**Hand-over after the visit to the toy retail chain**

They want a WiFi camera spy tank: a tracked toy that a child of eight or more steers from a phone while it sends back live picture and sound. Their present one has no night view and a fixed camera, and it gets returned. First order is 50,000 a year.

What they asked for:

- It fits a gift box of 270 × 205 × 115 mm inside and weighs no more than 1 kg.
- It drives at 0.3 m/s or more, turns on the spot on carpet, climbs a 10° ramp and crosses a 10 mm door threshold, all with cargo aboard.
- The view tilts from level to at least 40° upward within 2 s. Children will push the camera by hand, and that must not break it.
- It shows a usable picture at 10 m through a home, and in a dark room out to about 2 m, without giving itself away.
- It talks as well as listens.
- A closed cargo space takes 100 g, up to 55 × 55 × 10 mm, and opens with one hand.
- It runs 50 minutes on a 7.2 V rechargeable supply, the voltage of their other toys, and recharges in under four hours.
- It charges on their existing 12 V dock, which has two sprung contacts 69 mm apart under the toy, or from their 12 V adapter with a 3.5 × 1.35 mm plug.

It lives indoors on dry floors, with dust and hair, at 5 to 35 °C. EN 71 and EN 62115 apply. They insist that the battery is reached only with a tool, and that the fastening stays with its cover.

Cost aim is 26 dollars ex works, packed.

We're a mid-sized toy maker with a tool room, presses and an assembly line. Around us are the usual suppliers: stampings, die castings, boards, turned and headed parts, springs, rubber, extrusions, foam, motors and printing.

The designer's answer:

**What the tracks have to pull**

I assume 850 g for the toy plus 100 g of cargo, so 9.3 N of weight. A 10° ramp takes 9.3 × sin 10° = 1.6 N, and I add a tenth of the weight for rolling, 0.9 N. That is 1.3 N per track, or 0.04 N m at a 32 mm radius. Turning on carpet is worse. With the weight on the wheel ends and a friction of 0.8, the scrub moment is 0.8 × 9.3 × 0.103 / 2 = 0.38 N m. Over 164 mm between track centres that is 2.3 N per track, and with rolling about 0.09 N m per axle for a short time.

A brushed 130 motor gives 1.3 mN m at 8,000 rpm. Three spur stages (10:30, 10:30, 12:34) make only 25.5:1. At about 0.73 efficiency that is 0.024 N m, too little for the ramp. A fourth stage of 10:28 brings 71.4:1, so 112 rpm and about 0.06 N m, with 0.15 at peak. The wheel moves 37 track pitches of 5.43 mm per turn, which gives 0.37 m/s. The ramp is inside the continuous rating. The carpet turn is above it and inside the peak.

Bought metal gear motors would do the job, but the price speaks for moulded gears in our own case. I put all gear centres on one line, so the same two case halves serve left and right and save two tools. The last stage is module 0.8, because its teeth carry 0.15 / 0.0136 = 11 N; the others are 0.5. Acetal and nylon alternate except between the two compound gears, where nylon meets nylon at low load.

**Where the motors go**

The cells want to lie low in the middle, in a well whose outside is 57 mm wide. If the 25 mm motors point inward beside it, half the width is 28.5 + 25 + 15.3 for the case + 6 for hull wall and gap + 29 for the wheel. That comes to 208 mm overall, over the box. So the motors point outward, into the space between the wheels on each side, and a blister on the flank covers each can. The toy is then 182 wide.

The drive wheels are at the rear, 103 mm behind the idlers. The hull's flank stops at 36 mm, just above the axles at 33 mm, with notches open upward. The finished gearboxes drop in from above, and separate side panels close the notches.

**Tracks without a tensioner**

A sprung idler would add parts on each side. Instead the TPE band is moulded 2% short. At about 5.8 MPa stiffness and 12 × 3.15 mm section that puts some 4.5 N in each run. The peak pull is 0.15 / 0.032 = 4.7 N, and a run goes slack only at twice its tension, so a new band stays tight.

The track runs between two flanges. A one-piece wheel would trap the mould there, so an ABS drum with the inner flange is cemented into an ABS wheel. All four wheels are alike. The rear ones sit on a hexagon of a 4 mm steel axle, and the front ones turn on steel stubs pressed into the hull.

**Power**

Motors at rated load take 2 × 2 W, and radio, camera, lamps and sound a little over 2 W. Six AA nickel-metal-hydride cells of 1,300 mAh hold 9.4 Wh, about 1.5 h. AAA cells of 750 mAh would just reach 51 minutes when new, with nothing left for ageing. C cells would add some 300 g and break the kilogram. Two lithium cells would be lighter but bring protection circuits and shipping rules.

The board charges at 0.5 A: 1.3 × 1.2 / 0.5 = 3.1 h. Two nickel-plated brass studs in the belly, 69 mm apart, meet the dock, and a socket in the chin takes the adapter.

The battery door slides 6 mm forward, so that eight side lugs and two front tabs rest on ledges of the hull and carry the pack. Its one waisted M2.5 screw stops it sliding back, and stays in the door when undone.

**A camera that lifts, and can be pushed**

Tilting only the camera behind a fixed window would leave the lamps behind, or let them glare in the window. I tilt the whole pod about a 3 mm pin, with the lens 79 mm ahead of it. Five infrared lamps sit round the lens, since white light would betray the toy. They shine at 940 nm, because 850 nm lamps show a faint red glow to anyone who looks straight at them. The camera is bought without an infrared filter, which would blind it to the lamps; its colours by day are paler for that.

The pod weighs perhaps 45 g with its centre 40 mm out, so it needs 0.018 N m. A hobby servo holds only under current, and a child's push goes straight into its gears. I use an N20 motor, a one-start worm, spur gears and a toothed sector: 30 × 3 × 3.4 × 6.6 = 2,020:1. That gives 27° a second, so 45° in 1.7 s. I count on 0.08 N m at the pod. The worm's lead angle is 4.8°, under the 5.7° friction angle at 0.1, so it holds the pod without current.

For the push, a spring holds 25° dogs together between clutch wheel and pinion. At about 7 N on a 2.95 mm radius they give 7 × 2.95 × tan 31° = 12 mN m, or 0.08 N m at the pod. Drag on pin and teeth should raise this to about 0.11, which is 1.4 N at the lens. The clutch's pin and the pod's pivot both sit in the cradle, so one moulding sets the last mesh.

**Cargo**

The tray sits behind the pod, partly over the main board. Its hatch hinges at the rear. The hatch weighs about 18 g with its centre some 36 mm from the hinge, so 6 to 7 N mm. A torsion spring gives 12, and the lid rises by itself. A sliding bolt with a detent stays drawn once the finger lifts off, which makes it a one-hand job.

**Making it**

At 50,000 a year every shell is injection-moulded ABS, mostly 2 mm thick, with 1° draft on the hull's walls and 0.6° on ribs and bosses. The hatch bolt, which must slide and spring, is acetal. Axles, stubs, hinge pins and studs are headed from wire. Only the worm is turned. Motors, pack, camera, radio module, speaker, switches, screws and the folding antenna are bought.

Most leads end in a keyed plug on the main board; those of camera and antenna go to the radio module. Leads from the pod leave just behind its pivot in a slack loop, and those between shell and hull let the shell lift 50 mm before unplugging.

Gearboxes, pod, elevator and cargo unit are built apart. Most hull parts go in from above. Pod, tray, radio and side panels hang under the shell. Six screws from below join the halves; then come wheels, tracks and battery. Service runs backwards from there.

**Check against the brief**

- Box: met, 242 × 182 × 100 mm with the antenna folded. The stretched tracks lift it about 1.3 mm.
- Mass: 850 g against 1 kg is assumed so far; the parts' weights must be added up from the model.
- Speed: met, 0.37 m/s. Ramp: met, 0.04 of 0.06 N m.
- Carpet turn: within peak torque, but to be tested, since each motor's fuse trips at 0.6 A. The turn takes about 0.4 A per motor, which the chosen fuse must hold.
- Threshold: the gear lugs clear the floor by 12 mm; grip to be tested.
- Tilt: met, 45° in 1.7 s. Pushing by hand: to be tested. A clutch that has lost its grease may hold to 0.25 N m, about 3 N at the lens.
- Range, dark view and sound both ways: fitted for, to be tested. The camera sees 940 nm less well than 850 nm, so the lamp current still has to be set by a trial in a dark room at 2 m. The model has only a nominal 20 mA.
- Staying unnoticed: likely, but not shown yet. The eye's response falls about tenfold every 45 nm in this range, so over the 90 nm from 850 to 940 the glow gets some 10 × 10 = 100 times fainter. The controller keeps the two signal lamps on the pod's roof dark in night view. The dark-room trial must also show that the lamps stay unseen at the current it sets.
- Cargo: met. The tray is about 62 × 64 mm at its narrow end, with 12 mm under the hatch ribs at their lowest.
- One-hand opening: to be tested.
- Run time 1.5 h and charge 3.1 h: met by calculation.
- 5 to 35 °C: inside the usual 0 to 45 °C for charging NiMH cells; the pack's own warming in a 35 °C room has to be measured.
- Tool-only battery access: met. Adapter: the plug fits, but we must ask the chain whether its centre is plus, as our socket needs. Dock: the 69 mm spacing is met, but we must ask the chain for the height and polarity of its contacts; the studs sit 18 mm above the floor, plus on the left. EN 71 and EN 62115: to be tested.
- Cost: not costed; parts, tools, assembly and packing must be priced against the 26 dollars before release. Shared gear cases, four like wheels, moulded gears and no tensioner or encoders serve it.

Some weak spots stay open. The fender clears the stretched track by only about 2 mm over the rear wheel, and must be raised if a trial shows rubbing. Nothing but the closed gear case keeps hair and dust out; the wheel hubs need a hair guard, which isn't in the model yet. A track that relaxes can't be tightened, only replaced. It goes slack at peak pull once about half its tension is gone, so the TPE's relaxation needs measuring, and the band must be thicker if it loses more.

design.py (build123d, millimetres) builds the pieces and their assembly, and ends with product, the parts list, where each made piece names the folder of its shop programs. Its other words: bodies: what moves as one, the first standing still; joins: how the copies of a body hold; joints: a tree, each at 0 in the pose drawn; holds_by: the pair that keeps a setting, or hand, or load; stops: copies that meet at the end of a range; couples: gears, screws, belts and cables; followers: pushed along until they touch; rolls: how it runs on the floor; springs: their two ends; cables: drawn only; order: each copy with the way it comes from, and how far; show: about six seconds of the product at work; along: threaded on before the wire is fixed; limbs: a latch, tab or flap that bends as part of its piece; carries: the load of its use; yearly: how many are made in a year; spec: the ratings, loads, sizes and flows of such a product; drives: what moves each axis; tools: tool points with their payload. Part 1 of 4:

FILE: design.py
"""WiFi camera spy a tracked toy with a tilting camera pod, a cargo hatch and a folding antenna.

The nose points to -y, +x is the toy's left, and the origin lies on the floor midway between the axles.
Outlines are lists of corners (u, v) or (u, v, radius); a *_PLAN gives the left half, from nose to tail.
"""

import functools
import math

from build123d import *


SIDES = (1, -1)
WALL = 2.0
DRAFT = 1.0
CORE_DRAFT = 0.6  # ribs and bosses

# Tapping screws: boss, pilot hole, clearance hole and head for each size
BIG, SMALL = 2.6, 2.0
BOSS = {BIG: 5.4, SMALL: 4.2}
PILOT = {BIG: 2.05, SMALL: 1.6}
CLEAR = {BIG: 2.9, SMALL: 2.3}
HEAD = {BIG: (4.9, 2.16), SMALL: (3.8, 1.66), 2.5: (5.0, 2.1)}
WELL_BORE, WELL_WALL = 5.6, 1.5
PIN = 2.0  # ISO 2338; each gear pin is trapped between two blind bores
PIN_SNUG, PIN_FREE, PIN_SEAT = 2.03, 2.12, 4.0
GATE_DIMPLE, GATE_STUB = (3.0, 0.4), (2.4, 0.1)  # across and deep: a gear's sprue is cut off under its face
KNURL_BORE = 1.98  # a 2 mm shaft holds in it by its knurl, which stands 0.1 proud

# Running gear
WHEELBASE = 103.0
AXLE_Y, AXLE_Z = WHEELBASE / 2, 33.0
WHEEL_X = 62.0  # inner end of the hub; wheel sizes along z count outward from here
GROOVES, TRACK_TEETH = 37, 75  # stretched on its wheels, the track has the pitch of their grooves
TRACK_FROM, TRACK_WIDTH = 14.05, 12.0
SEAT_R, TRACK_OUT = 30.45, 32.3
TRACK_GRIP = 1.3  # the band (Shore A 70) is moulded this much inside its seats: 2% short, 4.5 N in each run
TRACK_IN = SEAT_R - TRACK_GRIP
PITCH_R = (TRACK_IN + TRACK_OUT) / 2  # the middle of the band, along which the teeth are evenly spaced
TRACK_LOOP = 2 * (WHEELBASE + math.pi * PITCH_R)
TOOTH_ROOT, TOOTH_TIP, TOOTH_HIGH, GROOVE_DEEP = 2.4, 1.3, 1.7, 2.35
TREAD_ROOT, TREAD_TIP = 1.5, 0.9
RIM_R, RIM_FROM, WHEEL_WIDTH = 31.7, 26.2, 29.0
SEAT_FROM, SEAT_BORE_R = 13.9, 26.7
HUB_R, HUB_FACE, CAP_R, CAP_FACE = 4.3, 21.1, 8.6, 23.5
DISH = ((10.5, 19.4), (25.4, 26.2))  # front of the spokes, at hub and rim
DISH_THICK = 2.3
SPOKES = 6
WINDOW = [(11.4, 3.2, 1), (18.5, 6.4, 25), (24.4, 7.4, 1.2), (25.5, 0, 24)]
DRUM_FROM, DRUM_FLANGE, DRUM_R, DRUM_BORE_R, DRUM_RIBS = 1.0, 11.2, 30.0, 27.6, 90
SHAFT, SHAFT_FREE, HEX_AF, HEX_LONG = 4.0, 4.15, 5.5, 4.0
JOURNAL, JOURNAL_LONG, LAND = 4.8, 6.8, 3.0  # an idler runs on two lands, at the ends of its bore
AXLE_FROM, STUB_FROM, COLLAR = 29.6, 44.0, (7.0, 1.4)
HUB_SCREW, HUB_SCREW_LONG, WASHER = 2.5, 6.0, (2.7, 6.0, 0.5)

# Lower hull
BELLY, WAIST, NOSE_SEAM = 17.5, 36.0, 57.0
FLOOR = BELLY + WALL
NOSE_PLAN = [(0, -141.6, 145), (35.5, -135, 5)]
HULL_HALF = 58.0  # at the nose seam
HULL_PLAN = [*NOSE_PLAN, (HULL_HALF, -52, 30), (HULL_HALF, 120, 6)]
HULL_SIDE = [(-150, 58), (-57, BELLY, 40), (69.5, BELLY, 12), (86.5, 46, 60), (92.5, 80), (-150, 80)]
HULL_EDGE, LUG_EDGE = 4.2, 3.0
FLARE = (52.6, -72)  # where cheek and fender leave the nose
SHOULDER_Z = 41.0
PANEL_FROM, PANEL_TO = -63.0, 74.0
RIM_LINE = ((-62, 74.0), (104, 67.0))  # lower edge of the fenders
TAIL_FLANGE = [(88, 58), (90.6, 63.6, 2), (100.5, 65.4, 1), (100.8, 72), (88, 72)]
LUG_X = 30.0
LUG_SIDE = [(-26, 19.6), (57, 11.4, 22), (70, 20.5), (70, 34), (-26, 34)]
BLISTER = [(-17.5, 35.2, 6), (-12, 42.2, 8), (16.4, 47.2, 6), (16.9, WAIST), (16.2, 17.9, 4.5), (1.5, 17.9, 4)]
BLISTER_X, BLISTER_WALL = 76.6, 1.7
CHIN_SCREW, CHEEK_SCREW, TAIL_SCREW = (25, -121, 53.0), (42.8, -84, 56.0), (26, 74, 61.6)  # x, y, joint face
GRILLE = [(x, y) for x in (-5.5, 5.5) for y in (-114, -109.5, -105)]
CHIN_SLOTS = [(-19.0, -88.0, 4.0), (-13.0, -69.0, 5.0)]  # x, y, length
JACK_AT, JACK_NOSE = (26.6, -74.8), 5.2
JACK_Z, JACK_HOLES, JACK_TAG = 32.6, 14.0, (2.0, 7.0)  # its ears, their pitch, and its tags' place and height
BAY = (26.5, -44.0, 45.0, 35.25)  # battery well: half width, front, back, roof
POCKET = (23.5, 54.5, 31.3)  # for the pack's plug, behind the well: half width, back, roof
PACK_PLUG = (22.0, 6.0, 10.5, 2.5)  # mated length, width, height, pitch
DOOR_BACK, DOOR_SLIDE, DOOR_TAB_X, DOOR_SCREW_Y = 56.0, 6.0, 13.0, 59.5  # the door slides forward onto its ledges
DOOR_LUG_Y, DOOR_LUG = [-34.0 + 21 * k for k in range(4)], (5.6, 2.4, 1.6)  # along each side: length, reach, thickness
DOOR_LEDGE, DOOR_SEAT = BELLY + 1.45, 1.2
DOOR_SCREW, INSERT = (8.0, 1.8, 3.2), (3.5, 4.0)  # captive M2.5: length, waist, thread; its insert: across, length
INSERT_FLANGE = (5.0, 0.5)  # across, thickness: it lies on top of the boss, and the screw draws it onto its seat
PAD, PAD_Y = (32.0, 84.0, 2.0, 3.0), 6.4  # squeezed by 35% under pack and plug
PACK = (14.5, 52.6, 6, 14.8)  # sleeved AA cells: diameter, length with tabs, count, pitch
SWITCH_AT, RESET_AT, FLOOR_PART_Z = (-42.0, -31.0), (42.0, -31.0), 25.0
SWITCH_HOLES, SWITCH_TRAVEL, SWITCH_KNOB = 15.0, 3.0, 8.0  # the knob stands 0.5 out of the belly
RESET_BOARD, RESET_HOLES, RESET_WIRE = (14.0, 24.0, 1.2), 18.0, (4.8, 5.6)
STUD_AT, STUD, STUD_PITCH = (34.5, -45.5), (3.0, 9.0, 6.0, 1.0), 0.5  # M3 shank, its length, head, its height
STUD_GRIP, RING, NUT = 4.5, (5.6, 0.5, 11.0, 2.6), (5.5, 2.4)  # the ring terminal: across, thickness, reach, barrel
SPEAKER_Y, SPEAKER_Z, SPEAKER, SPEAKER_SCREW_X = -114.5, 52.5, (28.0, 2.0), 18.2
BOARD_AT, BOARD, BOARD_HOLES = (0.0, 5.0, 43.4), (58.0, 70.0, 1.6), (46.0, 62.0)

# Upper shell
DECK_LINE = [(-146, 45), (-138.5, 60.5), (-133.5, 67.6), (-125, 74), (-113, 79), (-98, 82.6), (-82, 85), (-63, 86.6), (-45, 87.2),
             (-20, 87), (2, 86), (22, 84.6), (44, 82.6), (70, 80), (87, 78), (102, 75.2), (112, 72.6)]
CROWN_R = 450.0
DECK_PLAN = [*NOSE_PLAN, (*FLARE, 8), (85.6, -22.5, 7), (82.5, 32, 300), (66.5, 93, 14), (56, 101.8, 8), (0, 103, 900)]
DECK_EDGE = 2.8
# Pod and hump: y, crest, and the fall of the gable over a half width
SPINE = [(-142, 80.3, 21, 13.4), (-125, 88.5, 23.4, 14.4), (-110, 93.3, 25.4, 14.4), (-94, 96.7, 26.6, 14.4), (-78, 98.8, 26.8, 14.3),
         (-62, 99.9, 26.4, 14.1), (-44, 100.1, 25.2, 13.7), (-22, 99.7, 22.8, 13.3), (2, 98.6, 20, 13), (18, 97, 17.2, 12.4),
         (34, 94.2, 14.2, 10.8), (49, 89.8, 12, 9), (66, 83.2, 12, 9), (84, 75.2, 12, 9)]
GROOVE = (0.6, 0.3)
DECK_GROOVES = [
    [(27.8, -44.5), (27, 0.6)],
    [(30, 0.6), (31, -64), (44.5, -70), (56.5, -47.5), (73.8, -19), (71.6, 19.5), (34.8, 9.4)],
    [(55, -46.8), (45, -41.5), (42.5, -13.5), (47.3, 12)],
    [(35, 12.4), (71, 22.6), (65, 55), (53.5, 89.5), (43, 92.5), (40.5, 89.5)],
    [(30.6, -67.2), (42.5, -72.4), (41.5, -84), (31, -112), (30.6, -68.4)],
]
HATCH_GROOVES = [[(26.5, 3), (27.6, 36), (21.5, 48)], [(22.5, 62), (22.5, 78), (0.3, 78)]]
DECK_VENT = (41.0, -60.0)
PANEL_SCREWS = [(64.0, -43.0), (79.0, -6.5), (62.5, 41.0)]
LINER, LINER_PAD = 1.9, 0.2
ANTENNA_AT, ANTENNA_SEAT, ANTENNA_STEM, ANTENNA_STEM_LONG = (-45.7, 31.0, 90.3), 82.2, 6.0, 12.0
ANTENNA_ROD = [(5.2, 6.0), (5.8, 5.2), (5.7, -19), (4.3, -75), (3.7, -75.6), (3.3, -116.5), (2.2, -118.5)]  # radius, y from the knuckle
ANTENNA_DROOP, ANTENNA_TONGUE = 0.5, (6.0, 4.0)
ANTENNA_RINGS = [(5.7, -19), (5.4, -31), (5.3, -35), (3.5, -98), (3.5, -101)]
RADIO_AT, RADIO, RADIO_HOLES = (-46.0, -22.0, 72.0), (17.0, 36.0, 1.2), 30.0

# Hatch and tray
HATCH_FRONT, HATCH_BACK, HATCH_GAP = (32.3, 1.8), (39.0, 87.3), 0.3
HATCH_PLAN = [(*HATCH_FRONT, 1), (*HATCH_BACK, 1)]
HINGE_Y, HINGE_Z, HINGE_X, HATCH_OPEN = 80.0, 72.5, 33.5, 90
HATCH_SWING_GAP = 0.5  # between the hatch's rear edge and the relief under the deck
HINGE_PIN, HINGE_GRIP, HINGE_WALL = (16.0, 3.6, 0.7), 8.3, 1.8  # length, head, its height; its seat, and the wall behind
# The hatch's torsion spring lifts with 12 N mm against 7 of weight, and holds it open with 3
HATCH_WIRE, HATCH_COIL_R, HATCH_COILS, HATCH_PITCH, HATCH_WIND = 0.5, 1.7, 8, 0.53, 115
HATCH_LEGS, HATCH_LEG_RISE, HATCH_SPRING_X = (7.5, 11.0), 15.0, 36.3  # on the hatch and on the tray
HATCH_RIB_X, HATCH_RIB_Y = (21.0, 29.0), 46.0
TRAY_PLAN = [(31.0, 4.0, 2), (35.6, 68.5, 2)]
TRAY_Z, TRAY_WALL, LEDGE_Z = 62.0, 1.7, 75.2
TRAY_SCREWS = [(40.0, 12.0), (43.5, 60.0)]
BOLT_HALF, BOLT_Y, BOLT_Z, BOLT_TRAVEL = 4.0, (-0.6, 15.0), (88.6, 91.4), 2.5
BUTTON_Y = (8.0, 13.0)
CATCH_SCREW, CATCH_Z, CATCH_BACK = (8.6, 12.5), 85.7, 26.0
# The bolt's forked tail clicks over two ridges with 2 N, so it stays drawn while the finger lifts off
DETENT_X, DETENT_Y, DETENT_HIGH, DETENT_BEND, DETENT_RAMP = (0.6, 1.5), 22.2, 0.55, 0.3, 30.0

# Camera pod
POD_PLAN = [(0, -136.9, 95), (22.4, -132.4, 2.5), (27.4, -101, 150), (27.2, -66, 200), (25.9, -45.6, 2.5), (0, -20, 16)]
POD_WALL, POD_GAP, POD_Z = 1.6, 0.55, 63.0
POD_KEEL = [(-48.0, POD_Z), (-24.0, 79.5)]
FACE_FOOT, FACE_LEAN, FACE_R, FACE_WALL = (-134.6, 66.0), 23.5, 110.0, 1.7
LENS_Z, LENS_Y, LENS_BORE, COLLAR_R = 74.6, -133.2, 6.6, 6.9
MIC_PORT_Z = 67.9
MIC_Z, MIC, MIC_REACH, MIC_CUP = 67.4, (4.6, 3.0), 10.0, (6.5, 2.0)  # in its sleeve: across, length; its cup: outside, depth
LAMPS = [(0, 84.6, 0.0), (8.3, 80.3, 1.4), (-8.3, 80.3, 1.4), (12.4, LENS_Z, 2.8), (-12.4, LENS_Z, 2.8)]  # x, z, stand-off
SIGNAL_AT = (9.3, -93.5, 88.2)
LAMP_BOARD_Y, LAMP_BOARD_THICK, FORK_THICK = -117.5, 1.2, 2.4
LAMP_BOARD = [(20.5, 65.0, 1), (20.5, 72.6, 2), (11.2, 82.8, 4), (0, 88.6, 5)]
FACE_SCREW = (17.5, 69.3)
POD_SCREWS, POD_JOINT_Z = [(10.0, -82.0), (-10.0, -82.0), (-3.0, -63.0)], 74.0
PIVOT_Y, PIVOT_Z, PIVOT, PIVOT_LONG, POD_RISE = -54.0, 77.0, 3.0, 60.0, 45
POD_STOP_Y, POD_OVERRUN = -36.0, 1.0  # the hard stop under the tail, so many degrees past the range
CRADLE_Z, CRADLE_WALL, CRADLE_BACK = 60.4, 1.8, -68.0
CRADLE_SCREWS = [(35.0, -92.0), (35.0, -74.0)]
HANGER_X, HANGER_HALF, CLUTCH_PIN_LONG = (28.0, 31.4), 4.5, 60.0  # the cradle's hooks for the clutch's pin

# Gears: 20 degree involutes, pinions shifted out and wheels in
FINE, COARSE, SHIFT, BACKLASH = 0.5, 0.8, 0.25, 0.14
PINION_TEETH, WHEEL_TEETH, THIRD_TEETH, FINAL_PINION, FINAL_TEETH = 10, 30, 28, 12, 34
GEAR_FACE, PINION_FACE, LAYER, GEAR_POST = 2.0, 2.85, 2.55, 4.1
DRIVE_RATIO = (WHEEL_TEETH / PINION_TEETH) ** 2 * THIRD_TEETH / PINION_TEETH * FINAL_TEETH / FINAL_PINION

# Drive case: u runs forward from the axle, z outward from the case's inner face
CASE_X, CASE_WALL, CASE_SPLIT, CASE_TOP, MOTOR_FACE, TUBE_END = 32.3, 1.3, 7.5, 13.8, 15.3, 28.7
CASE_R = (16.7, 11.6)
THIRD_U = COARSE * (FINAL_PINION + FINAL_TEETH) / 2
SECOND_U = THIRD_U + FINE * (PINION_TEETH + THIRD_TEETH) / 2
FIRST_U = SECOND_U + FINE * (PINION_TEETH + WHEEL_TEETH) / 2
MOTOR_U = FIRST_U + FINE * (PINION_TEETH + WHEEL_TEETH) / 2
FIRST_Z, THIRD_FACE, FINAL_Z, FINAL_FACE = 13.4, 2.2, 1.65, 3.8
CASE_SCREWS = [(19.5, 11.3), (19.5, -11.3), (56.7, 0)]
CASE_LUGS, LUG_THICK = [(62.9, 11.4), (8.0, 19.2), (-8.0, 19.2)], 2.0  # u, z: at the nose, and on each side of the axle's tube
BUSH, BUSH_SEAT, BUSH_BOSS = (6.0, 4.0, 8.0, 0.8), 5.95, 8.6  # outside (knurled), length, flange, its thickness
MOTOR = (20.0, 15.0, 25.0)  # 130 can

# Elevator: places are (y, z), levels are x
SECTOR_MODULE, SECTOR_TEETH, CLUTCH_PINION, CLUTCH_TEETH = 0.75, 66, 10, 34
LIFT_RATIO = WHEEL_TEETH * WHEEL_TEETH / PINION_TEETH * CLUTCH_TEETH / PINION_TEETH * SECTOR_TEETH / CLUTCH_PINION
CLUTCH_AT = (PIVOT_Y, PIVOT_Z - SECTOR_MODULE * (SECTOR_TEETH + CLUTCH_PINION) / 2)
IDLER_WAY, IDLER_REACH = 223.0, FINE * (CLUTCH_TEETH + PINION_TEETH) / 2
IDLER_AT = (CLUTCH_AT[0] + IDLER_REACH * math.cos(math.radians(IDLER_WAY)), CLUTCH_AT[1] + IDLER_REACH * math.sin(math.radians(IDLER_WAY)))
WORM_WHEEL_AT = (IDLER_AT[0] - FINE * (WHEEL_TEETH + PINION_TEETH) / 2, IDLER_AT[1])
WORM_PITCH_D, WORM_LONG, WORM_LEAD, WORM_GAP, WORM_BORE = 6.0, 7.0, math.pi * FINE, 0.42, 1.05
WORM_X, WORM_Z = -2.8, WORM_WHEEL_AT[1] + FINE * (WHEEL_TEETH / 2 - SHIFT) + WORM_PITCH_D / 2
LIFT_MOTOR, LIFT_MOTOR_Y, LIFT_TAG = (12.0, 10.0, 15.0), -79.5, 3.5  # N20 can
LIFT_CASE = [(-97.4, 44, 2), (-79, 31, 8), (-50.6, 31, 3), (-49, 38.2, 0.6), (-39, 38.2, 2), (-39, 50, 3), (-48, 59.6, 5), (-97.4, 59.6, 2)]
LIFT_FLOOR, LIFT_SPLIT, LIFT_LID, LIFT_WALL = -8.9, 5.5, 11.3, 1.4
LIFT_SCREWS, LIFT_LUGS, LIFT_LUG_X, LIFT_LUG_Z = [(-85.2, 41.3), (-54.2, 34.1)], (-90.0, -73.0), -14.2, 53.0
SECTOR_X, SECTOR_FACE, SECTOR_NECK = 6.4, 3.8, 4.4
CAM_R, CAM_PEG = 21.7, 3.0
DOG_HIGH, DOG_RAMP, DOGS = 0.5, 25.0, 4  # dogs, pin and teeth are greased: the clutch slips at 0.11 N m on the pod, dry at 0.25
CLUTCH_X, CLUTCH_FACE, CLUTCH_PINION_LONG = 1.2, 2.4, 6.8
CLUTCH_DISC, CLUTCH_DISC_THICK = 10.4, 1.5
CLUTCH_SPRING = (4.4, 0.5, 7.0, 10.3)  # outside, wire, fitted and free length
END_SWITCH_Z, END_SWITCH_THICK, END_SWITCH_BACK, LEAF_FACE, LEAF_ROOT = 44.0, 4.2, 2.4, 2.5, 2.4
LEAF_PRESS = 1.4  # at each end of the range; the switch closes after 0.7, and bears 2.2

# Plugs on the main board: what they serve, kind, x, y and turn
PLUG_KINDS = {"Power plug": (3, 2.5, 9.9, 5.7, 9.8), "Two-way plug": (2, 2.0, 5.9, 4.5, 8.0), "Three-way plug": (3, 2.0, 7.9, 4.5, 8.0),
              "Four-way plug": (4, 2.0, 9.9, 4.5, 8.0), "Five-way plug": (5, 2.0, 11.9, 4.5, 8.0),
              "Six-way plug": (6, 2.0, 13.9, 4.5, 8.0)}  # ways, pitch, length, width, mated height
PLUGS = {"pack": ("Power plug", 0, 35.5, 0), "switch": ("Two-way plug", -25, -15, 90), "dock": ("Two-way plug", 25, 14, 90),
         "jack": ("Two-way plug", 25, 23, 90), "left motor": ("Two-way plug", 25, 3.6, 90), "right motor": ("Two-way plug", -25, 3.6, 90),
         "elevator": ("Two-way plug", -25, -5.5, 90),
         "speaker": ("Two-way plug", 25, -8, 90), "reset": ("Two-way plug", 25, -17, 90), "ends": ("Four-way plug", 12.6, -26, 0),
         "radio": ("Six-way plug", -25, 18, 90), "pod": ("Five-way plug", -12.5, -26, 0), "signals": ("Three-way plug", -0.5, -26, 0)}


# ---------------------------------------------------------------- drafted shapes that the pieces are built from

def lean(height, degrees=DRAFT):
    return abs(height) * math.tan(math.radians(degrees))


def both(half):
    """A whole outline from its left half."""
    return half + [(-c[0], *c[1:]) for c in half[::-1] if c[0]]


def pair(*spots):
    """Each spot and its mirror image."""
    return [(s * spot[0], *spot[1:]) for spot in spots for s in SIDES]


def rect(u0, u1, v0, v1, r=0.0):
    return [(u0, v0, r), (u1, v0, r), (u1, v1, r), (u0, v1, r)]


def polar(r, degrees, about=(0, 0)):
    return about[0] + r * math.cos(math.radians(degrees)), about[1] + r * math.sin(math.radians(degrees))


def outline(corners, inset=0.0, level=0.0, plane=Plane.XY):
    """The closed wire through rounded corners, set in by inset."""
    spots = [Vector(c[0], c[1], level) for c in corners]
    hand = math.copysign(1, sum(a.X * b.Y - b.X * a.Y for a, b in zip(spots, spots[1:] + spots[:1])))
    ends = []
    for k, (spot, corner) in enumerate(zip(spots, corners)):
        come, go = (spot - spots[k - 1]).normalized(), (spots[(k + 1) % len(spots)] - spot).normalized()
        turn = math.atan2(come.cross(go).Z, come.dot(go))
        spot = spot + Vector(-come.Y - go.Y, come.X + go.X) * (hand * inset / (1 + come.dot(go)))
        radius = corner[2] if len(corner) > 2 else 0
        reach = max(radius - inset * math.copysign(1, turn * hand), 0.2) * abs(math.tan(turn / 2)) if radius else 0
        ends.append((spot - come * reach, come, spot + go * reach))
    edges = []
    for (start, way, end), following in zip(ends, ends[1:] + ends[:1]):
        if (end - start).length > 1e-6:
            edges.append(Edge.make_tangent_arc(start, way, end))
        edges.append(Edge.make_line(end, following[0]))
    return plane.from_local_coords(Wire(edges))


def prism(corners, root, tip, draft=DRAFT, inset=0.0, plane=Plane.XY):
    """An outline drawn from root to tip along the plane's normal, narrowing by the draft."""
    start = outline(corners, inset, root, plane)
    if not draft:
        return Solid.extrude(Face(start), plane.z_dir * (tip - root))
    return Solid.make_loft([start, outline(corners, inset + lean(tip - root, draft), tip, plane)], ruled=True)


def across(corners, root=-100.0, tip=100.0, draft=0.0, inset=0.0):
    """A side view (y, z) drawn along x."""
    return prism(corners, root, tip, draft, inset, Plane.YZ)


def block(x0, x1, y0, y1, z0, z1):
    return prism(rect(x0, x1, y0, y1), z0, z1, 0)


def turned(profile, at=(0, 0), plane=Plane.XY):
    """A profile (radius, level) revolved about the plane's normal through at."""
    solid = Solid.revolve(Face(outline(profile, plane=Plane.XZ)), 360, Axis.Z)
    return plane.from_local_coords(solid.translate((at[0], at[1], 0)))


def post(at, root, tip, d, draft=CORE_DRAFT, plane=Plane.XY):
    """A round post, d across at its tip and wider at its root."""
    return turned([(0, root), (d / 2 + lean(tip - root, draft), root), (d / 2, tip), (0, tip)], at, plane)


def bore(at, mouth, end, d, lead=0.3, plane=Plane.XY):
    """A straight hole with a lead-in at its mouth."""
    way = math.copysign(1, end - mouth)
    entry = [(d / 2 + lead, mouth - way * 0.02), (d / 2, mouth + way * lead)] if lead else [(d / 2, mouth)]
    return turned([(0, entry[0][1]), *entry, (d / 2, end), (0, end)], at, plane)


def cored(at, mouth, end, d, seat=0.0, plane=Plane.XY):
    """A deep hole on a tapered core pin, d across at its end; a seat is a straight, narrower length there."""
    way = math.copysign(1, end - mouth)
    knee, r = end - way * seat, d / 2 + (0.07 if seat else 0)
    wide = r + lean(knee - mouth, CORE_DRAFT)
    step = [(r, knee - way * 0.2), (d / 2, knee)] if seat else []
    return turned([(0, mouth - way * 0.02), (wide + 0.2, mouth - way * 0.02), (wide, mouth + way * 0.2), *step, (d / 2, end), (0, end)], at,
                  plane)


def pilot(at, mouth, end, size, plane=Plane.XY):
    """The hole in which a tapping screw cuts its thread."""
    return cored(at, mouth, end, PILOT[size] + 0.06 - 2 * lean(end - mouth, CORE_DRAFT), plane=plane)


def rib(a, b, root, tip, thick=1.2, plane=Plane.XY):
    """A rib from a to b, thick at its tip and thicker at its root."""
    side = Vector(a[1] - b[1], b[0] - a[0]).normalized() * (thick / 2)
    corners = [(p[0] + s * side.X, p[1] + s * side.Y) for p, s in ((a, 1), (b, 1), (b, -1), (a, -1))]
    return prism(corners, root, tip, CORE_DRAFT, -lean(tip - root, CORE_DRAFT), plane)


def well(at, joint, root):
    """A screw well that rises from root to a joint face: its tower, and the hollow with the screw's hole."""
    under = joint - WELL_WALL
    hollow = turned([(0, root - 1), (WELL_BORE / 2 + lean(under - root + 1, CORE_DRAFT), root - 1), (WELL_BORE / 2, under),
                     (CLEAR[BIG] / 2, under), (CLEAR[BIG] / 2, joint + 0.1), (0, joint + 0.1)], at)
    return post(at, root, joint, WELL_BORE + 2 * WELL_WALL), hollow


def common(a, b):
    """What two bodies share, as one shape."""
    return Compound(a.intersect(b).solids())


def less(a, *others):
    return Compound(a.cut(*others).solids())


def within(body, shapes):
    """The parts of several shapes that lie in a body."""
    return [solid for shape in shapes for solid in shape.intersect(body).solids()]


def mirrored(shape):
    return shape.mirror(Plane.YZ)


def gear_outline(teeth, module, shift, turn=0.0, span=None):
    """Edges of involute teeth, the first centred at turn degrees; span picks a run of them."""
    r, pressure = module * teeth / 2, math.radians(20)
    base, root, tip = r * math.cos(pressure), r + module * (shift - 1.25), r + module * (shift + 0.9)
    involute = lambda a: math.tan(a) - a
    half = lambda at: math.degrees((math.pi / 2 + 2 * shift * math.tan(pressure) - BACKLASH) / teeth + involute(pressure) - involute(math.acos(min(base / at, 1))))
    foot, edges = max(base, root), []
    levels = (foot, (foot + tip) / 2, tip)
    for k in span or range(teeth):
        middle = turn + 360 * k / teeth
        rise, fall = ([polar(at, middle + s * half(at)) for at in levels] for s in (-1, 1))
        start, end = (polar(root, middle + s * half(foot)) for s in (-1, 1))
        tooth = [Edge.make_three_point_arc(*rise), Edge.make_line(rise[2], fall[2]), Edge.make_three_point_arc(*fall[::-1])]
        if foot > root:
            tooth = [Edge.make_line(start, rise[0]), *tooth, Edge.make_line(fall[0], end)]
        edges += [*tooth, Edge.make_line(end, polar(root, middle + 360 / teeth - half(foot)))]
    return edges


def gate_stub(at, floor):
    return post(at, floor + 0.1, GATE_STUB[1], GATE_STUB[0], 0)


def dimple(at):
    """The hollow in a gear's face at z = 0, round the stub of its sprue."""
    return less(post(at, -0.1, GATE_DIMPLE[1], GATE_DIMPLE[0], 15), gate_stub(at, GATE_DIMPLE[1]))


def pinion_face(teeth, module):
    """A pinion, with a tooth on +x."""
    return Face(Wire(gear_outline(teeth, module, SHIFT)))


def wheel_face(teeth, module):
    """A wheel, with a gap on +x."""
    return Face(Wire(gear_outline(teeth, module, -SHIFT, 180 / teeth)))


def meshed(driver_turn, way, driver_teeth, teeth):
    """The turn of a wheel that lies in direction way from its pinion."""
    return way + 180 - (driver_turn - way) * driver_teeth / teeth


# ---------------------------------------------------------------- the skin

def rim_z(y):
    (y0, z0), (y1, z1) = RIM_LINE
    return z0 + (z1 - z0) * (y - y0) / (y1 - y0)


def deck_z(x, y):
    (y0, z0), (y1, z1) = next(p for p in zip(DECK_LINE, DECK_LINE[1:]) if p[1][0] >= y)
    return z0 + (z1 - z0) * (y - y0) / (y1 - y0) - x * x / (2 * CROWN_R)


def closed_section(points, foot):
    """A spline closed by a flat foot at that height."""
    a, b = points[0], points[-1]
    corners = [b, Vector(b.X, b.Y, foot), Vector(a.X, a.Y, foot), a]
    return Wire([Edge.make_spline(points, parameters=list(range(len(points)))),
                 *(Edge.make_line(p, q) for p, q in zip(corners, corners[1:]))])


@functools.cache
def deck(inset=0.0):
    """All that lies under the crowned deck."""
    line = Edge.make_spline([Vector(0, y, z) for y, z in DECK_LINE])
    steps = [k / 28 for k in range(29)]
    points = [line.position_at(t) + Vector(1, 0, 0).cross(line.tangent_at(t)) * -inset for t in steps]
    return Solid.make_loft([closed_section([p + Vector(x, 0, -x * x / (2 * CROWN_R)) for p in points], 25 + inset)
                            for x in (-92, -46, 0, 46, 92)])


def gable(t):
    """The share of its fall that the pod's roof has at t half widths from the crest."""
    curve = lambda t: math.hypot(t, 0.3) - 0.3 + 0.8 * t * t
    return curve(t) / curve(1)


@functools.cache
def spine(inset=0.0):
    """The gabled body that pod and hump are cut from."""
    sections = []
    for k, (y, crest, half, fall) in enumerate(SPINE):
        a, b = SPINE[max(k - 1, 0)], SPINE[min(k + 1, len(SPINE) - 1)]
        points = []
        for t in (n / 5 for n in range(-7, 8)):
            normal = Vector((gable(t + 0.01) - gable(t - 0.01)) * fall / (0.02 * half), (a[1] - b[1]) / (b[0] - a[0]), 1)
            sink = inset * normal.length / (1 + normal.X ** 2)
            points.append(Vector(t * half - sink * normal.X, y, crest - fall * gable(t) - sink))
        sections.append(closed_section(points, 44 + inset))
    return Solid.make_loft(sections)


def spine_z(x, y):
    a, b = next(p for p in zip(SPINE, SPINE[1:]) if p[1][0] >= y)
    _, crest, half, fall = (u + (v - u) * (y - a[0]) / (b[0] - a[0]) for u, v in zip(a, b))
    return crest - fall * gable(x / half)


def deck_sides(inset=0.0):
    return prism(both(DECK_PLAN), NOSE_SEAM - 8, 110, 1.5, inset - lean(8, 1.5))


@functools.cache
def shell_body(inset=0.0):
    """Deck, fenders and hump as one solid."""
    with BuildPart() as body:
        add(deck(inset))
        add(deck_sides(inset), mode=Mode.INTERSECT)
        fillet(max(body.faces().filter_by(GeomType.BSPLINE), key=lambda f: f.area if f.center().Z > 70 else 0).edges(),
               DECK_EDGE - 0.8 * inset)
        add(common(spine(inset), block(-40, 40, PIVOT_Y + inset, 83 - inset, 70 + inset, 110)))
    return body.part


def under_shell_rim(lift=0.0):
    """All that lies under the shell's lower edge."""
    return across([(-200, NOSE_SEAM + lift), (PANEL_FROM, NOSE_SEAM + lift), (RIM_LINE[0][0], RIM_LINE[0][1] + lift),
                   (200, rim_z(200) + lift), (200, -50), (-200, -50)], -150, 150)


def over_hull_rim():
    """All that lies over the hull's upper edge."""
    return across([(-200, NOSE_SEAM), (PANEL_FROM, NOSE_SEAM), (PANEL_FROM + 1.2, WAIST), (PANEL_TO - 1.8, WAIST),
                   (PANEL_TO, rim_z(PANEL_TO)),
                   (200, rim_z(200)), (200, 150), (-200, 150)], -150, 150)


def hull_sides(plan, inset=0.0, foot=5.0):
    return prism(both(plan), 78, foot, DRAFT, inset - lean(78 - NOSE_SEAM))


def hull_x(z):
    return HULL_HALF + (z - NOSE_SEAM) * lean(1)


def rounded_below(sides, profile, radius):
    """What a plan and a side view share, with the edge between them rounded."""
    with BuildPart() as body:
        add(sides)
        add(profile, mode=Mode.INTERSECT)
        belly = [f for f in body.faces() if f.normal_at().Z < -0.05]
        fillet([e for f in belly for e in f.edges() if sum(e in g.edges() for g in belly) == 1 and e.bounding_box().min.Z < 70], radius)
    return body.part


@functools.cache
def blister(inset=0.0):
    """The left blister, which houses the end of a drive motor."""
    with BuildPart() as body:
        add(across(BLISTER, 48 - inset, 80, DRAFT, inset - lean(BLISTER_X - 48)))
        split(bisect_by=Plane((BLISTER_X - inset, 0, WAIST), z_dir=(-1, 0, lean(1, 0.7))))
        fillet(body.faces().sort_by(Axis.X)[-1].edges(), 2.6 - inset)
    return body.part


@functools.cache
def hull_body(inset=0.0):
    """Tub, chin, shoulders, gear lugs and blisters as one solid."""
    lug_plan = rect(LUG_X - 0.2, hull_x(34) - 0.5, -40, 80, 5)
    lug = rounded_below(prism(lug_plan, 34 + inset, 5, DRAFT, inset), across(LUG_SIDE, inset=inset), LUG_EDGE - 0.9 * inset)
    shoulder = [(FLARE[0] - 3, FLARE[1] - 3.5), (HULL_HALF, PANEL_FROM - 0.8, 3), (HULL_HALF, -40)]
    with BuildPart() as body:
        add(rounded_below(hull_sides(HULL_PLAN, inset), across(HULL_SIDE, inset=inset), HULL_EDGE - 0.8 * inset))
        add([lug, mirrored(lug), blister(inset * BLISTER_WALL / WALL), mirrored(blister(inset * BLISTER_WALL / WALL))])
        if not inset:
            add(hull_sides(shoulder, foot=SHOULDER_Z))
    return body.part


def pod_sides(inset=0.0, plan=POD_PLAN):
    return prism(both(plan), POD_Z - 6, 106, 0.7, inset - lean(6, 0.7))


def behind_face(inset=0.0):
    """All that lies behind the pod's leaning, bowed face."""
    slope, y = lean(1, FACE_LEAN), FACE_FOOT[0] + inset / math.cos(math.radians(FACE_LEAN))
    bow = FACE_R - math.sqrt(FACE_R ** 2 - 40 ** 2)
    corners = [(40, y + bow), (40, 0), (-40, 0), (-40, y + bow)]
    edges = [Edge.make_three_point_arc(corners[3], (0, y), corners[0]), *(Edge.make_line(p, q) for p, q in zip(corners, corners[1:]))]
    return Solid.extrude(Face(Wire(edges)).translate((0, -16 * slope, FACE_FOOT[1] - 16)), Vector(0, 60 * slope, 60))


def under_keel(lift=0.0):
    """All that lies under the pod's bottom, which rises toward its tail."""
    (y0, z0), (y1, z1) = POD_KEEL
    rise = (z1 - z0) / (y1 - y0)
    y0 -= lift * math.tan(math.atan(rise) / 2)
    return across([(-200, z0 + lift), (y0, z0 + lift), (20, z0 + lift + rise * (20 - y0)), (20, 0), (-200, 0)])


@functools.cache
def pod_body():
    return common(spine(), pod_sides())


def pod_room(inset):
    """The pod's inside, open to the front."""
    (x0, y0, _), (x1, y1, _) = POD_PLAN[1:3]
    return common(spine(inset), pod_sides(inset, [(x0 - (x1 - x0) * 8 / (y1 - y0), y0 - 8), *POD_PLAN[2:]]))


# ---------------------------------------------------------------- hull

HULL_SCREWS = pair(CHIN_SCREW, CHEEK_SCREW, TAIL_SCREW)
BOARD_SCREWS = pair(*[(BOARD_HOLES[0] / 2, BOARD_AT[1] + s * BOARD_HOLES[1] / 2) for s in SIDES])
DRIVE_SCREWS = pair(*[(CASE_X + z, AXLE_Y - u) for u, z in CASE_LUGS])
SWITCH_SCREWS = [(SWITCH_AT[0], SWITCH_AT[1] + s * SWITCH_HOLES / 2) for s in SIDES]
RESET_SCREWS = [(RESET_AT[0], RESET_AT[1] + s * RESET_HOLES / 2) for s in SIDES]
SPEAKER_SCREWS = pair((SPEAKER_SCREW_X, SPEAKER_Y))
CLAMP_Z = SPEAKER_Z + SPEAKER[1]
BAY_PLAN = rect(-BAY[0], BAY[0], BAY[1], BAY[2], 0.6)
JACK_SCREWS = [(JACK_AT[0] + s * JACK_HOLES / 2, JACK_AT[1]) for s in SIDES]
POCKET_PLAN = rect(-POCKET[0], POCKET[0], BAY[2] - 4, POCKET[1], 1.5)
EAR_TOP, EAR_HALF = FLOOR + 1.4, 4.4
INSERT_Z = EAR_TOP + DOOR_SCREW[2] + 0.2  # the loosened screw hangs clear under its insert
INSERT_TOP = INSERT_Z + INSERT[1] - INSERT_FLANGE[1]
POCKET_WINDOW = rect(POCKET[0] - 11.5, POCKET[0] - 0.4, BAY[2] + 2.3, POCKET[1] - 0.2, 1)  # 11 by 7: the supply lead's plug passes
STUB_BOSS = [(-4.3, WAIST), (-4.1, AXLE_Z - 4.2, 3.6), (4.1, AXLE_Z - 4.2, 3.6), (4.3, WAIST), (4.1, WAIST + 2, 1), (-4.1, WAIST + 2, 1)]
STUB_SEAT = WHEEL_X - COLLAR[1] + 0.2
TUBE_R = 4.3
NOSE_PEGS = [(14, -135.1), (42.0, -99)]


def hull_wells():
    return [well((x, y), z, 10) for x, y, z in HULL_SCREWS]


def ear_plan(slide=0.0):
    return rect(-EAR_HALF, EAR_HALF, POCKET[1] + 0.6 - slide / 2, DOOR_SCREW_Y + EAR_HALF - 0.2 + slide, 2)


def bay_hollow(grow=0.0):
    """The battery well, the plug's pocket, and the recesses in which the door, its ear and its screw slide; open to below."""
    screw_way = rect(-2, 2, DOOR_SCREW_Y - 2, DOOR_SCREW_Y + DOOR_SLIDE + 2, 1.9)
    rooms = [(BAY_PLAN, BAY[3]), (POCKET_PLAN, POCKET[2]), (ear_plan(DOOR_SLIDE), EAR_TOP), (screw_way, INSERT_Z),
             (rect(-BAY[0] - 0.2, BAY[0] + 0.2, BAY[2] - 2, DOOR_BACK + DOOR_SLIDE + 0.2, 0.8), FLOOR + 0.05)]
    return [prism(plan, 10, roof + grow, DRAFT, -grow - lean(roof - 10)) for plan, roof in rooms]


def pod_stop():
    """A post on the well's roof, on which the tail of the raised pod lands."""
    ribs = rib((-4.8, POD_STOP_Y), (4.8, POD_STOP_Y), BAY[3] + 1, POD_Z,
               1.5).fuse(rib((0, POD_STOP_Y), (0, POD_STOP_Y + 4.5), BAY[3] + 1, POD_Z, 1.2))
    return common(ribs, under_keel().rotate(Axis((0, PIVOT_Y, PIVOT_Z), (-1, 0, 0)), POD_RISE + POD_OVERRUN))


def lug_plans(start, end, inner, play=0.0):
    """The plan of each side lug of the door, drawn out from start to end of its slide."""
    half, reach = DOOR_LUG[0] / 2 + play, BAY[0] + DOOR_LUG[1] + play
    return [rect(s * inner, s * reach, y + start - half, y + end + half) for y in DOOR_LUG_Y for s in SIDES]


def tab_slits():
    """Slits in the well's walls, over the ledges on which the door's tabs and lugs lie."""
    tabs = [rect(x - 4.2, x + 4.2, BAY[1] - 4, BAY[1] + 0.3) for x, in pair((DOOR_TAB_X,))]
    return [prism(plan, DOOR_LEDGE, BAY[3] + 4, -DRAFT) for plan in tabs + lug_plans(0, DOOR_SLIDE, BAY[0] - 0.1, 0.25)]


def switch_pocket(grow=0.0):
    x, y = SWITCH_AT
    return prism(rect(x - 7.5, x + 7.5, y - 5.6, y + 5.6, 2.5), BELLY - 1, FLOOR_PART_Z - 2.6 + grow, 14, -grow)


def stub_bore(side):
    return bore((-AXLE_Y, AXLE_Z), side * STUB_SEAT, side * (STUB_FROM - 0.5), SHAFT - 0.04, plane=Plane.YZ)


def axle_notches(grow=0.0):
    notch = [(AXLE_Y - TUBE_R - 0.4, WAIST + 1), (AXLE_Y - TUBE_R - 0.1, AXLE_Z - TUBE_R, 4.2),
             (AXLE_Y + TUBE_R + 0.1, AXLE_Z - TUBE_R, 4.2), (AXLE_Y + TUBE_R + 0.4, WAIST + 1)]
    return [across(notch, s * 54, s * 60, inset=-grow) for s in SIDES]


def make_lower_hull():
    inside = hull_body(WALL / 2)
    towers, hollows = zip(*hull_wells())
    speaker_r, motor_y = SPEAKER[0] / 2, AXLE_Y - MOTOR_U
    with BuildPart() as hull:
        add(hull_body())
        add(common(across(TAIL_FLANGE), hull_sides([(HULL_HALF, 80), (HULL_HALF, 101.2, 6)])))
        add([hull_body(WALL), over_hull_rim()], mode=Mode.SUBTRACT)
        # Battery well, screw wells and the switch's pocket
        x, y, z = CHEEK_SCREW
        webs = [rib((s * x, y), (s * (x + 6), y - 1.6), 10, z - 0.4, 6.4) for s in SIDES]
        add(within(inside, [*bay_hollow(WALL), *towers, *webs, switch_pocket(1.5)]))
        add(pod_stop())
        # Speaker seat and the bosses of everything that stands on the floor
        seat = turned([(speaker_r - 0.9, 30), (speaker_r + 1.5, 30), (speaker_r + 1.25, CLAMP_Z - 0.3), (speaker_r + 0.2, CLAMP_Z - 0.3),
                       (speaker_r + 0.15, SPEAKER_Z), (speaker_r - 0.65, SPEAKER_Z)], (0, SPEAKER_Y))
        stands = [(at, AXLE_Z - LUG_THICK / 2, BIG) for at in DRIVE_SCREWS] + [(at, FLOOR_PART_Z, SMALL) for at in SWITCH_SCREWS + RESET_SCREWS]
        stands += [(at, CLAMP_Z, SMALL) for at in SPEAKER_SCREWS] + [(at, JACK_Z, SMALL) for at in JACK_SCREWS]
        ties = [rib((s * (speaker_r + 0.8), SPEAKER_Y), (s * (SPEAKER_SCREW_X - 1.2), SPEAKER_Y), 30, CLAMP_Z - 0.5, 2.4) for s in SIDES]
        add(within(inside, [seat, *ties, *(post(at, 10, top, BOSS[size]) for at, top, size in stands)]))
        add([post(at, BAY[3] + 1, BOARD_AT[2], BOSS[BIG]) for at in BOARD_SCREWS]
            + [post((0, DOOR_SCREW_Y), EAR_TOP + 1, INSERT_TOP, 2 * INSERT[0])])
        add([post(at, BELLY + 1, BELLY + STUD_GRIP, 6.4) for at in pair(STUD_AT)])
        # Idler seats, saddles of motors and gear cases, and the tabs that locate shell and side panels
        left = [across([(y - AXLE_Y, z, *r) for y, z, *r in STUB_BOSS], hull_x(WAIST) - WALL - 0.3, STUB_SEAT),
                rib((STUB_FROM + 2, -AXLE_Y - 4.5), (STUB_FROM + 2, -AXLE_Y + 4.5), FLOOR - 1, WAIST + 2, 1.8),
                rib((STUB_FROM + 2, -AXLE_Y + 4), (hull_x(FLOOR) - 1.6, -AXLE_Y + 4), FLOOR - 0.4, WAIST - 2)]
        left += within(blister(BLISTER_WALL / 2), [rib((66, motor_y - 5), (66, motor_y + 8), 10, AXLE_Z - MOTOR[1] / 2 - 0.1)])
        saddle = rib((CASE_X - 1.5, AXLE_Y - 4), (CASE_X - 1.5, AXLE_Y + 4), FLOOR - 0.5, AXLE_Z - 2.5, 1.6)
        left += [less(saddle, bore((AXLE_Y, AXLE_Z), 20, 40, BUSH_BOSS + 0.08, 0, Plane.YZ)),
                 rib((POCKET[0] + 1, AXLE_Y), (CASE_X - 1.5, AXLE_Y), FLOOR - 0.5, AXLE_Z - 6)]
        left += within(inside, [rib((CASE_X + z + 1.6, AXLE_Y - u), (HULL_HALF, AXLE_Y - u), 10, AXLE_Z - 1.4, 2.6)
                                for u, z in CASE_LUGS[1:]])
        tab_x = hull_x(WAIST) - WALL - 0.15
        left += within(inside, [prism(rect(tab_x - 1.4, tab_x + 0.1, y - 3, y + 3), 10, WAIST + 3.5, CORE_DRAFT, -0.3) for y in (-30, 30)])
        left += within(inside, [post(at, 30, NOSE_SEAM + 2.5, 2.4) for at in NOSE_PEGS])
        add(left + [mirrored(shape) for shape in left])
        add([*bay_hollow(), *hollows, *tab_slits(), switch_pocket()], mode=Mode.SUBTRACT)
        # Holes
        floor_at = lambda at: 50 + (at[1] + 128) * -0.43 if at[1] < -60 else FLOOR - 0.2 if at[1] < 20 else BELLY - 1
        holes = [pilot(at, top, max(floor_at(at) - 0.4, top - 15), size) for at, top, size in stands]
        holes += [pilot(at, BOARD_AT[2], BAY[3] + 1.2, BIG) for at in BOARD_SCREWS]
        holes += [bore((0, DOOR_SCREW_Y), INSERT_TOP, INSERT_Z - 0.2, INSERT[0], 0)]
        holes += [prism(plan, BELLY - 1, FLOOR, 0) for plan in lug_plans(DOOR_SLIDE, DOOR_SLIDE, BAY[0] - 1, 0.2)]
        holes += [bore(at, BELLY, BELLY + STUD[1], STUD[0] - 0.03) for at in pair(STUD_AT)] + [bore(RESET_AT, BELLY, FLOOR + 1, 3.5, 0.5)]
        slots = [(x, y, 7.0) for x, y in GRILLE] + CHIN_SLOTS
        holes += [prism(rect(x - long / 2, x + long / 2, y - 0.8, y + 0.8, 0.7), 20, 48, 0) for x, y, long in slots]
        holes += [bore(JACK_AT, 20, JACK_Z, JACK_NOSE + 0.3, 0)]
        holes += [block(SWITCH_AT[0] - 1.8, SWITCH_AT[0] + 1.8, SWITCH_AT[1] - 3.3, SWITCH_AT[1] + 3.3, FLOOR, FLOOR_PART_Z)]
        holes += [prism(POCKET_WINDOW, POCKET[2] - 1, POCKET[2] + 3, 0)]
        holes += axle_notches() + [stub_bore(s) for s in SIDES]
        add(holes, mode=Mode.SUBTRACT)
    return hull.part


def liner_plane():
    """The fenders' underside, which falls toward the tail."""
    (y0, z0), (y1, z1) = RIM_LINE
    return Plane((0, 0, rim_z(0)), x_dir=(1, 0, 0), z_dir=(0, z0 - z1, y1 - y0))


def panel_seat(x, y):
    """The height of a panel screw's level seat under the liner."""
    return rim_z(y) - LINER_PAD + lean(abs(x) - hull_x(WAIST) - 0.3, CORE_DRAFT)


def panel_bores():
    return [bore((x, y), rim_z(y) - LINER / 2, rim_z(y) + 1.5 * LINER, CLEAR[SMALL], 0) for x, y in PANEL_SCREWS]


def make_left_panel():
    """Flank, upper half of the blister and the fender's liner."""
    outer, inner = hull_x(WAIST), hull_x(WAIST) - WALL + 0.3
    top = lambda y: rim_z(y) + LINER - 0.2
    side = [(PANEL_FROM + 1.35, WAIST), (PANEL_TO - 1.95, WAIST), (PANEL_TO - 0.15, rim_z(PANEL_TO)), (PANEL_TO - 0.15, top(PANEL_TO)),
            (-57, top(-57)), (-57.4, rim_z(-57.4) - 0.1), (RIM_LINE[0][0] + 0.15, RIM_LINE[0][1] - 0.1), (PANEL_FROM + 0.15, NOSE_SEAM)]
    with BuildPart() as panel:
        add(across(side, inner, 60))
        add(hull_sides(rect(20, HULL_HALF, -90, 110)[1:3]), mode=Mode.INTERSECT)
        add(common(blister(), block(inner + 0.5, 90, -40, 40, WAIST, 60)))
        # The liner thins toward its edge by the draft
        liner = [(outer + 0.3, 0), (86, lean(28, CORE_DRAFT)), (86, LINER - lean(28, CORE_DRAFT)), (outer + 0.3, LINER)]
        along = Plane(liner_plane().origin, x_dir=(1, 0, 0), z_dir=-liner_plane().y_dir)
        add(less(common(prism(liner, 70, -97, 0, plane=along), deck_sides(WALL + 0.2)),
                 block(0, hull_x(70) + 0.15, PANEL_TO - 0.15, 110, 50, 90)))
        add([across(rect(y - 2.5, y + 2.5, rim_z(y) - LINER_PAD, rim_z(y) + 1), outer + 0.3, x + 2.3, CORE_DRAFT) for x, y in PANEL_SCREWS])
        stub = [(y - AXLE_Y, z) for y, z in ((-4.5, WAIST - 1), (4.5, WAIST - 1), (4.3, WAIST + 2.2), (-4.3, WAIST + 2.2))]
        add([blister(BLISTER_WALL), across(stub, 50, 62), bore((AXLE_Y, AXLE_Z), 50, 62, 2 * TUBE_R + 0.1, 0, Plane.YZ), *panel_bores()],
            mode=Mode.SUBTRACT)
    return panel.part


def make_right_panel():
    with BuildPart() as panel:
        add(make_left_panel())
        mirror(about=Plane.YZ, mode=Mode.REPLACE)
    return panel.part


def make_battery_door():
    """The cells lie across two rails, whose lugs pass their weight straight into the hull."""
    low, high = DOOR_LEDGE + 0.1, DOOR_LEDGE + 0.1 + DOOR_LUG[2]
    with BuildPart() as door:
        add(prism(rect(-BAY[0], BAY[0], BAY[1], DOOR_BACK, 0.6), BELLY, FLOOR, DRAFT, -0.05))
        add(prism(ear_plan(), BELLY, EAR_TOP, DRAFT, 0.15))
        add([rib((x, BAY[1] + 5), (x, BAY[2] - DOOR_SLIDE - 1), FLOOR - 0.2, high, 2.4) for x, in pair((BAY[0] - 1.6,))])
        tabs = [rect(x - 3.7, x + 3.7, BAY[1] - 3, BAY[1] + 3.5) for x, in pair((DOOR_TAB_X,))]
        add([prism(plan, low, high, DRAFT) for plan in tabs + lug_plans(0, 0, BAY[0] - 2)])
        # The screw's thread is driven through the hole, and its waist then stays in it
        add([post((0, DOOR_SCREW_Y), BELLY - 1, EAR_TOP - DOOR_SEAT, WELL_BORE),
             bore((0, DOOR_SCREW_Y), BELLY, EAR_TOP + 1, DOOR_SCREW[1] + 0.3, 0)], mode=Mode.SUBTRACT)
    return door.part

def make_battery_pad():
    with BuildPart() as pad:
        with BuildSketch():
            RectangleRounded(PAD[0], PAD[1], PAD[3])
        extrude(amount=PAD[2])
    return pad.part


def make_speaker_clamp():
    with BuildPart() as clamp:
        with BuildSketch():
            Circle(SPEAKER[0] / 2 + 1)
            SlotCenterToCenter(2 * SPEAKER_SCREW_X, 6)
            Circle(SPEAKER[0] / 2 - 3, mode=Mode.SUBTRACT)
            with GridLocations(2 * SPEAKER_SCREW_X, 0, 2, 1):
                Circle(CLEAR[SMALL] / 2, mode=Mode.SUBTRACT)
        extrude(amount=1.6)
    return clamp.part


def make_charging_stud():
    shank, long, head, high = STUD
    with BuildPart() as stud:
        add(turned([(0, -high), (head / 2, -high, 0.6), (head / 2, 0), (shank / 2, 0), (shank / 2, long - 0.3), (shank / 2 - 0.3, long),
                    (0, long)]))
    return stud.part


# ---------------------------------------------------------------- shell, hatch and tray

RADIO_SCREWS = [(RADIO_AT[0], RADIO_AT[1] + s * RADIO_HOLES / 2) for s in SIDES]
TRAY_FLOOR = TRAY_Z + TRAY_WALL
CRADLE_FLOOR = CRADLE_Z + CRADLE_WALL
ANTENNA_NUT_Z = ANTENNA_SEAT - 3.6


def scribed(lines):
    """Shallow panel lines in the deck, on both sides."""
    width, depth = GROOVE
    strips = []
    for line in lines:
        ways = [(Vector(b) - Vector(a)).normalized() for a, b in zip(line, line[1:])]
        mitres = [Vector(-a.Y - b.Y, a.X + b.X) * (width / 2 / (1 + a.dot(b))) for a, b in zip(ways[:1] + ways, ways + ways[-1:])]
        left, right = ([(p[0] + s * m.X, p[1] + s * m.Y) for p, m in zip(line, mitres)] for s in SIDES)
        strips.append(prism(left + right[::-1], 72, 90, 0))
    grooves = less(Compound(strips), deck(depth))
    return [grooves, mirrored(grooves)]


def tail_way(grow=0.0):
    """The room that the pod's tail sweeps as it dives under the hump."""
    (x0, y0, _), (_, y1, r) = POD_PLAN[-2:]
    slope = (y1 - y0) / x0
    bend = r * math.hypot(1, slope)
    tail_y = lambda x: y1 - slope * x if x > r * slope / math.hypot(1, slope) else y1 - bend + math.sqrt(r * r - x * x)
    half = [(math.hypot(tail_y(x) - PIVOT_Y, spine_z(x, tail_y(x)) - PIVOT_Z) + 0.1 + grow, x)
            for x in (0, 3, 6, 9, 12, 17, 22, x0 + 0.4 + grow)]
    edge = half[-1][1]
    sweep = turned([(0, -edge), *((r, -x) for r, x in half[:0:-1]), *half, (0, edge)], (PIVOT_Y, PIVOT_Z), Plane.YZ)
    return common(sweep, block(-40, 40, PIVOT_Y - grow, 0, PIVOT_Z - grow, 120))


def hatch_way():
    """The room that the hatch's rear edge sweeps as it dives under the deck."""
    half, back = HATCH_BACK
    reach = lambda x: math.hypot(back - HINGE_Y, deck_z(x, back) - HINGE_Z) + HATCH_SWING_GAP
    edge = [(reach(x), x) for x in (k / 3 * half for k in range(-3, 4))]
    end = half + lean(reach(half))
    sweep = turned([(0, -end), *edge, (0, end)], (HINGE_Y, HINGE_Z), Plane.YZ)
    return common(sweep, block(-50, 50, back, 100, HINGE_Z, 90))


def hatch_sides(inset=0.0):
    return prism(both(HATCH_PLAN), 66, 104, 0, inset)


def make_upper_shell():
    roof = lambda at: deck_z(*at) - WALL / 2
    hung = [(at, CRADLE_FLOOR, BIG) for at in pair(*CRADLE_SCREWS)] + [(at, TRAY_FLOOR, BIG) for at in pair(*TRAY_SCREWS)]
    hung += [((x, y), z, BIG) for x, y, z in pair(CHEEK_SCREW)] + [(at, RADIO_AT[2] + RADIO[2], SMALL) for at in RADIO_SCREWS]
    opening = both([(HATCH_FRONT[0] + HATCH_GAP, HATCH_FRONT[1] - HATCH_GAP, 1), (HATCH_BACK[0] + HATCH_GAP + 0.1, HATCH_BACK[1] + 1.2, 1)])
    with BuildPart() as shell:
        add(shell_body())
        add(shell_body(WALL), mode=Mode.SUBTRACT)
        add(under_shell_rim(), mode=Mode.SUBTRACT)
        add([pod_sides(-POD_GAP - 0.2), prism(opening, 66, 104, 0)], mode=Mode.SUBTRACT)
        add([tail_way(), hatch_way()], mode=Mode.SUBTRACT)
        add(scribed(DECK_GROOVES), mode=Mode.SUBTRACT)
        # Bosses, the antenna's seat and the strike of the hatch bolt
        add([post(at, roof(at), foot, BOSS[size]) for at, foot, size in hung])
        liner_top = lambda x: LINER - lean(abs(x) - hull_x(WAIST) - 2.4, CORE_DRAFT)
        add([less(post(at, roof(at), rim_z(at[1]), BOSS[SMALL], DRAFT), under_shell_rim(liner_top(at[0]))) for at in pair(*PANEL_SCREWS)])
        add(turned([(0, ANTENNA_NUT_Z), (5.6, ANTENNA_NUT_Z), (5.8, ANTENNA_SEAT - 2.4), (5.6, ANTENNA_SEAT), (0, ANTENNA_SEAT)],
                   ANTENNA_AT))
        add(rib((-BOLT_HALF + 1, 0.3), (BOLT_HALF - 1, 0.3), spine_z(BOLT_HALF, 0) - 1, BOLT_Z[1] + 0.1, 1.4))
        # Ribs that keep the pod's pivot pin from sliding out
        add([rib((x, PIVOT_Y - 3), (x, PIVOT_Y + 3), roof((x, PIVOT_Y)), PIVOT_Z - PIVOT / 2) for x, in pair((PIVOT_LONG / 2 + 1.3,))])
        holes = [pilot(at, foot, roof(at) - 0.5, size) for at, foot, size in hung]
        holes += [pilot(at, rim_z(at[1]) + liner_top(at[0]) - 0.1, roof(at) - 0.15, SMALL) for at in pair(*PANEL_SCREWS)]
        holes += [bore(DECK_VENT, 90, 80, 1.2, 0), common(bore(ANTENNA_AT, 90, 70, ANTENNA_STEM + 0.2, 0),
                                                          block(-60, ANTENNA_AT[0] + 2.6, 0, 60, 60, 100))]
        add(holes, mode=Mode.SUBTRACT)
    return shell.part


def hinge_bore(side, d, inner, outer):
    return bore((HINGE_Y, HINGE_Z), side * outer, side * inner, d, 0.2, Plane.YZ)


def button_window():
    return prism(rect(-BOLT_HALF - 0.3, BOLT_HALF + 0.3, BUTTON_Y[0] - 0.3, BUTTON_Y[1] + BOLT_TRAVEL, 0.8), BOLT_Z[1], 102, -CORE_DRAFT)


def make_hatch():
    lug = [(HINGE_Y - 6, 77), (HINGE_Y - 2.4, HINGE_Z - 2.6, 2), (HINGE_Y + 2.6, HINGE_Z - 2.6, 2), (HINGE_Y + 3.2, 76.4)]
    with BuildPart() as hatch:
        add(common(shell_body(), hatch_sides()))
        add(shell_body(WALL), mode=Mode.SUBTRACT)
        add(scribed(HATCH_GROOVES), mode=Mode.SUBTRACT)
        # Ribs along and across the underside
        ribs = [rib((x, 7.5), (x + math.copysign(3.5, x), 66), 88, 74, 0.9)
                for x, in pair(*zip(HATCH_RIB_X))] + [rib((-31, HATCH_RIB_Y), (31, HATCH_RIB_Y), 92, 74, 0.9)]
        ribs.append(rib((0, CATCH_BACK + 1.5), (0, 66), 97, 74, 0.9))
        add(less(common(ribs[0].fuse(*ribs[1:]), shell_body(WALL / 2)), deck(WALL + 1.5).fuse(spine(WALL + 1.5))))
        # Hinge lugs, and the bosses and guides of the bolt
        add([across(lug, s * (HINGE_X + 0.2), s * (HINGE_X + 2.2)) for s in SIDES])
        guides = [rib((x, 3), (x, BOLT_Y[1] + 2), 98, BOLT_Z[1] + 0.15, 1.0) for x, in pair((BOLT_HALF - 0.8,))]
        add(within(spine(WALL / 2), guides + [post(at, 98, CATCH_Z + 1.2, BOSS[SMALL]) for at in pair(CATCH_SCREW)]))
        add([pilot(at, CATCH_Z + 1.2, CATCH_Z + 6.55, SMALL) for at in pair(CATCH_SCREW)], mode=Mode.SUBTRACT)
        add([button_window(), *(hinge_bore(s, PIN_FREE, HINGE_X, HINGE_X + 2.2) for s in SIDES)], mode=Mode.SUBTRACT)
    return hatch.part
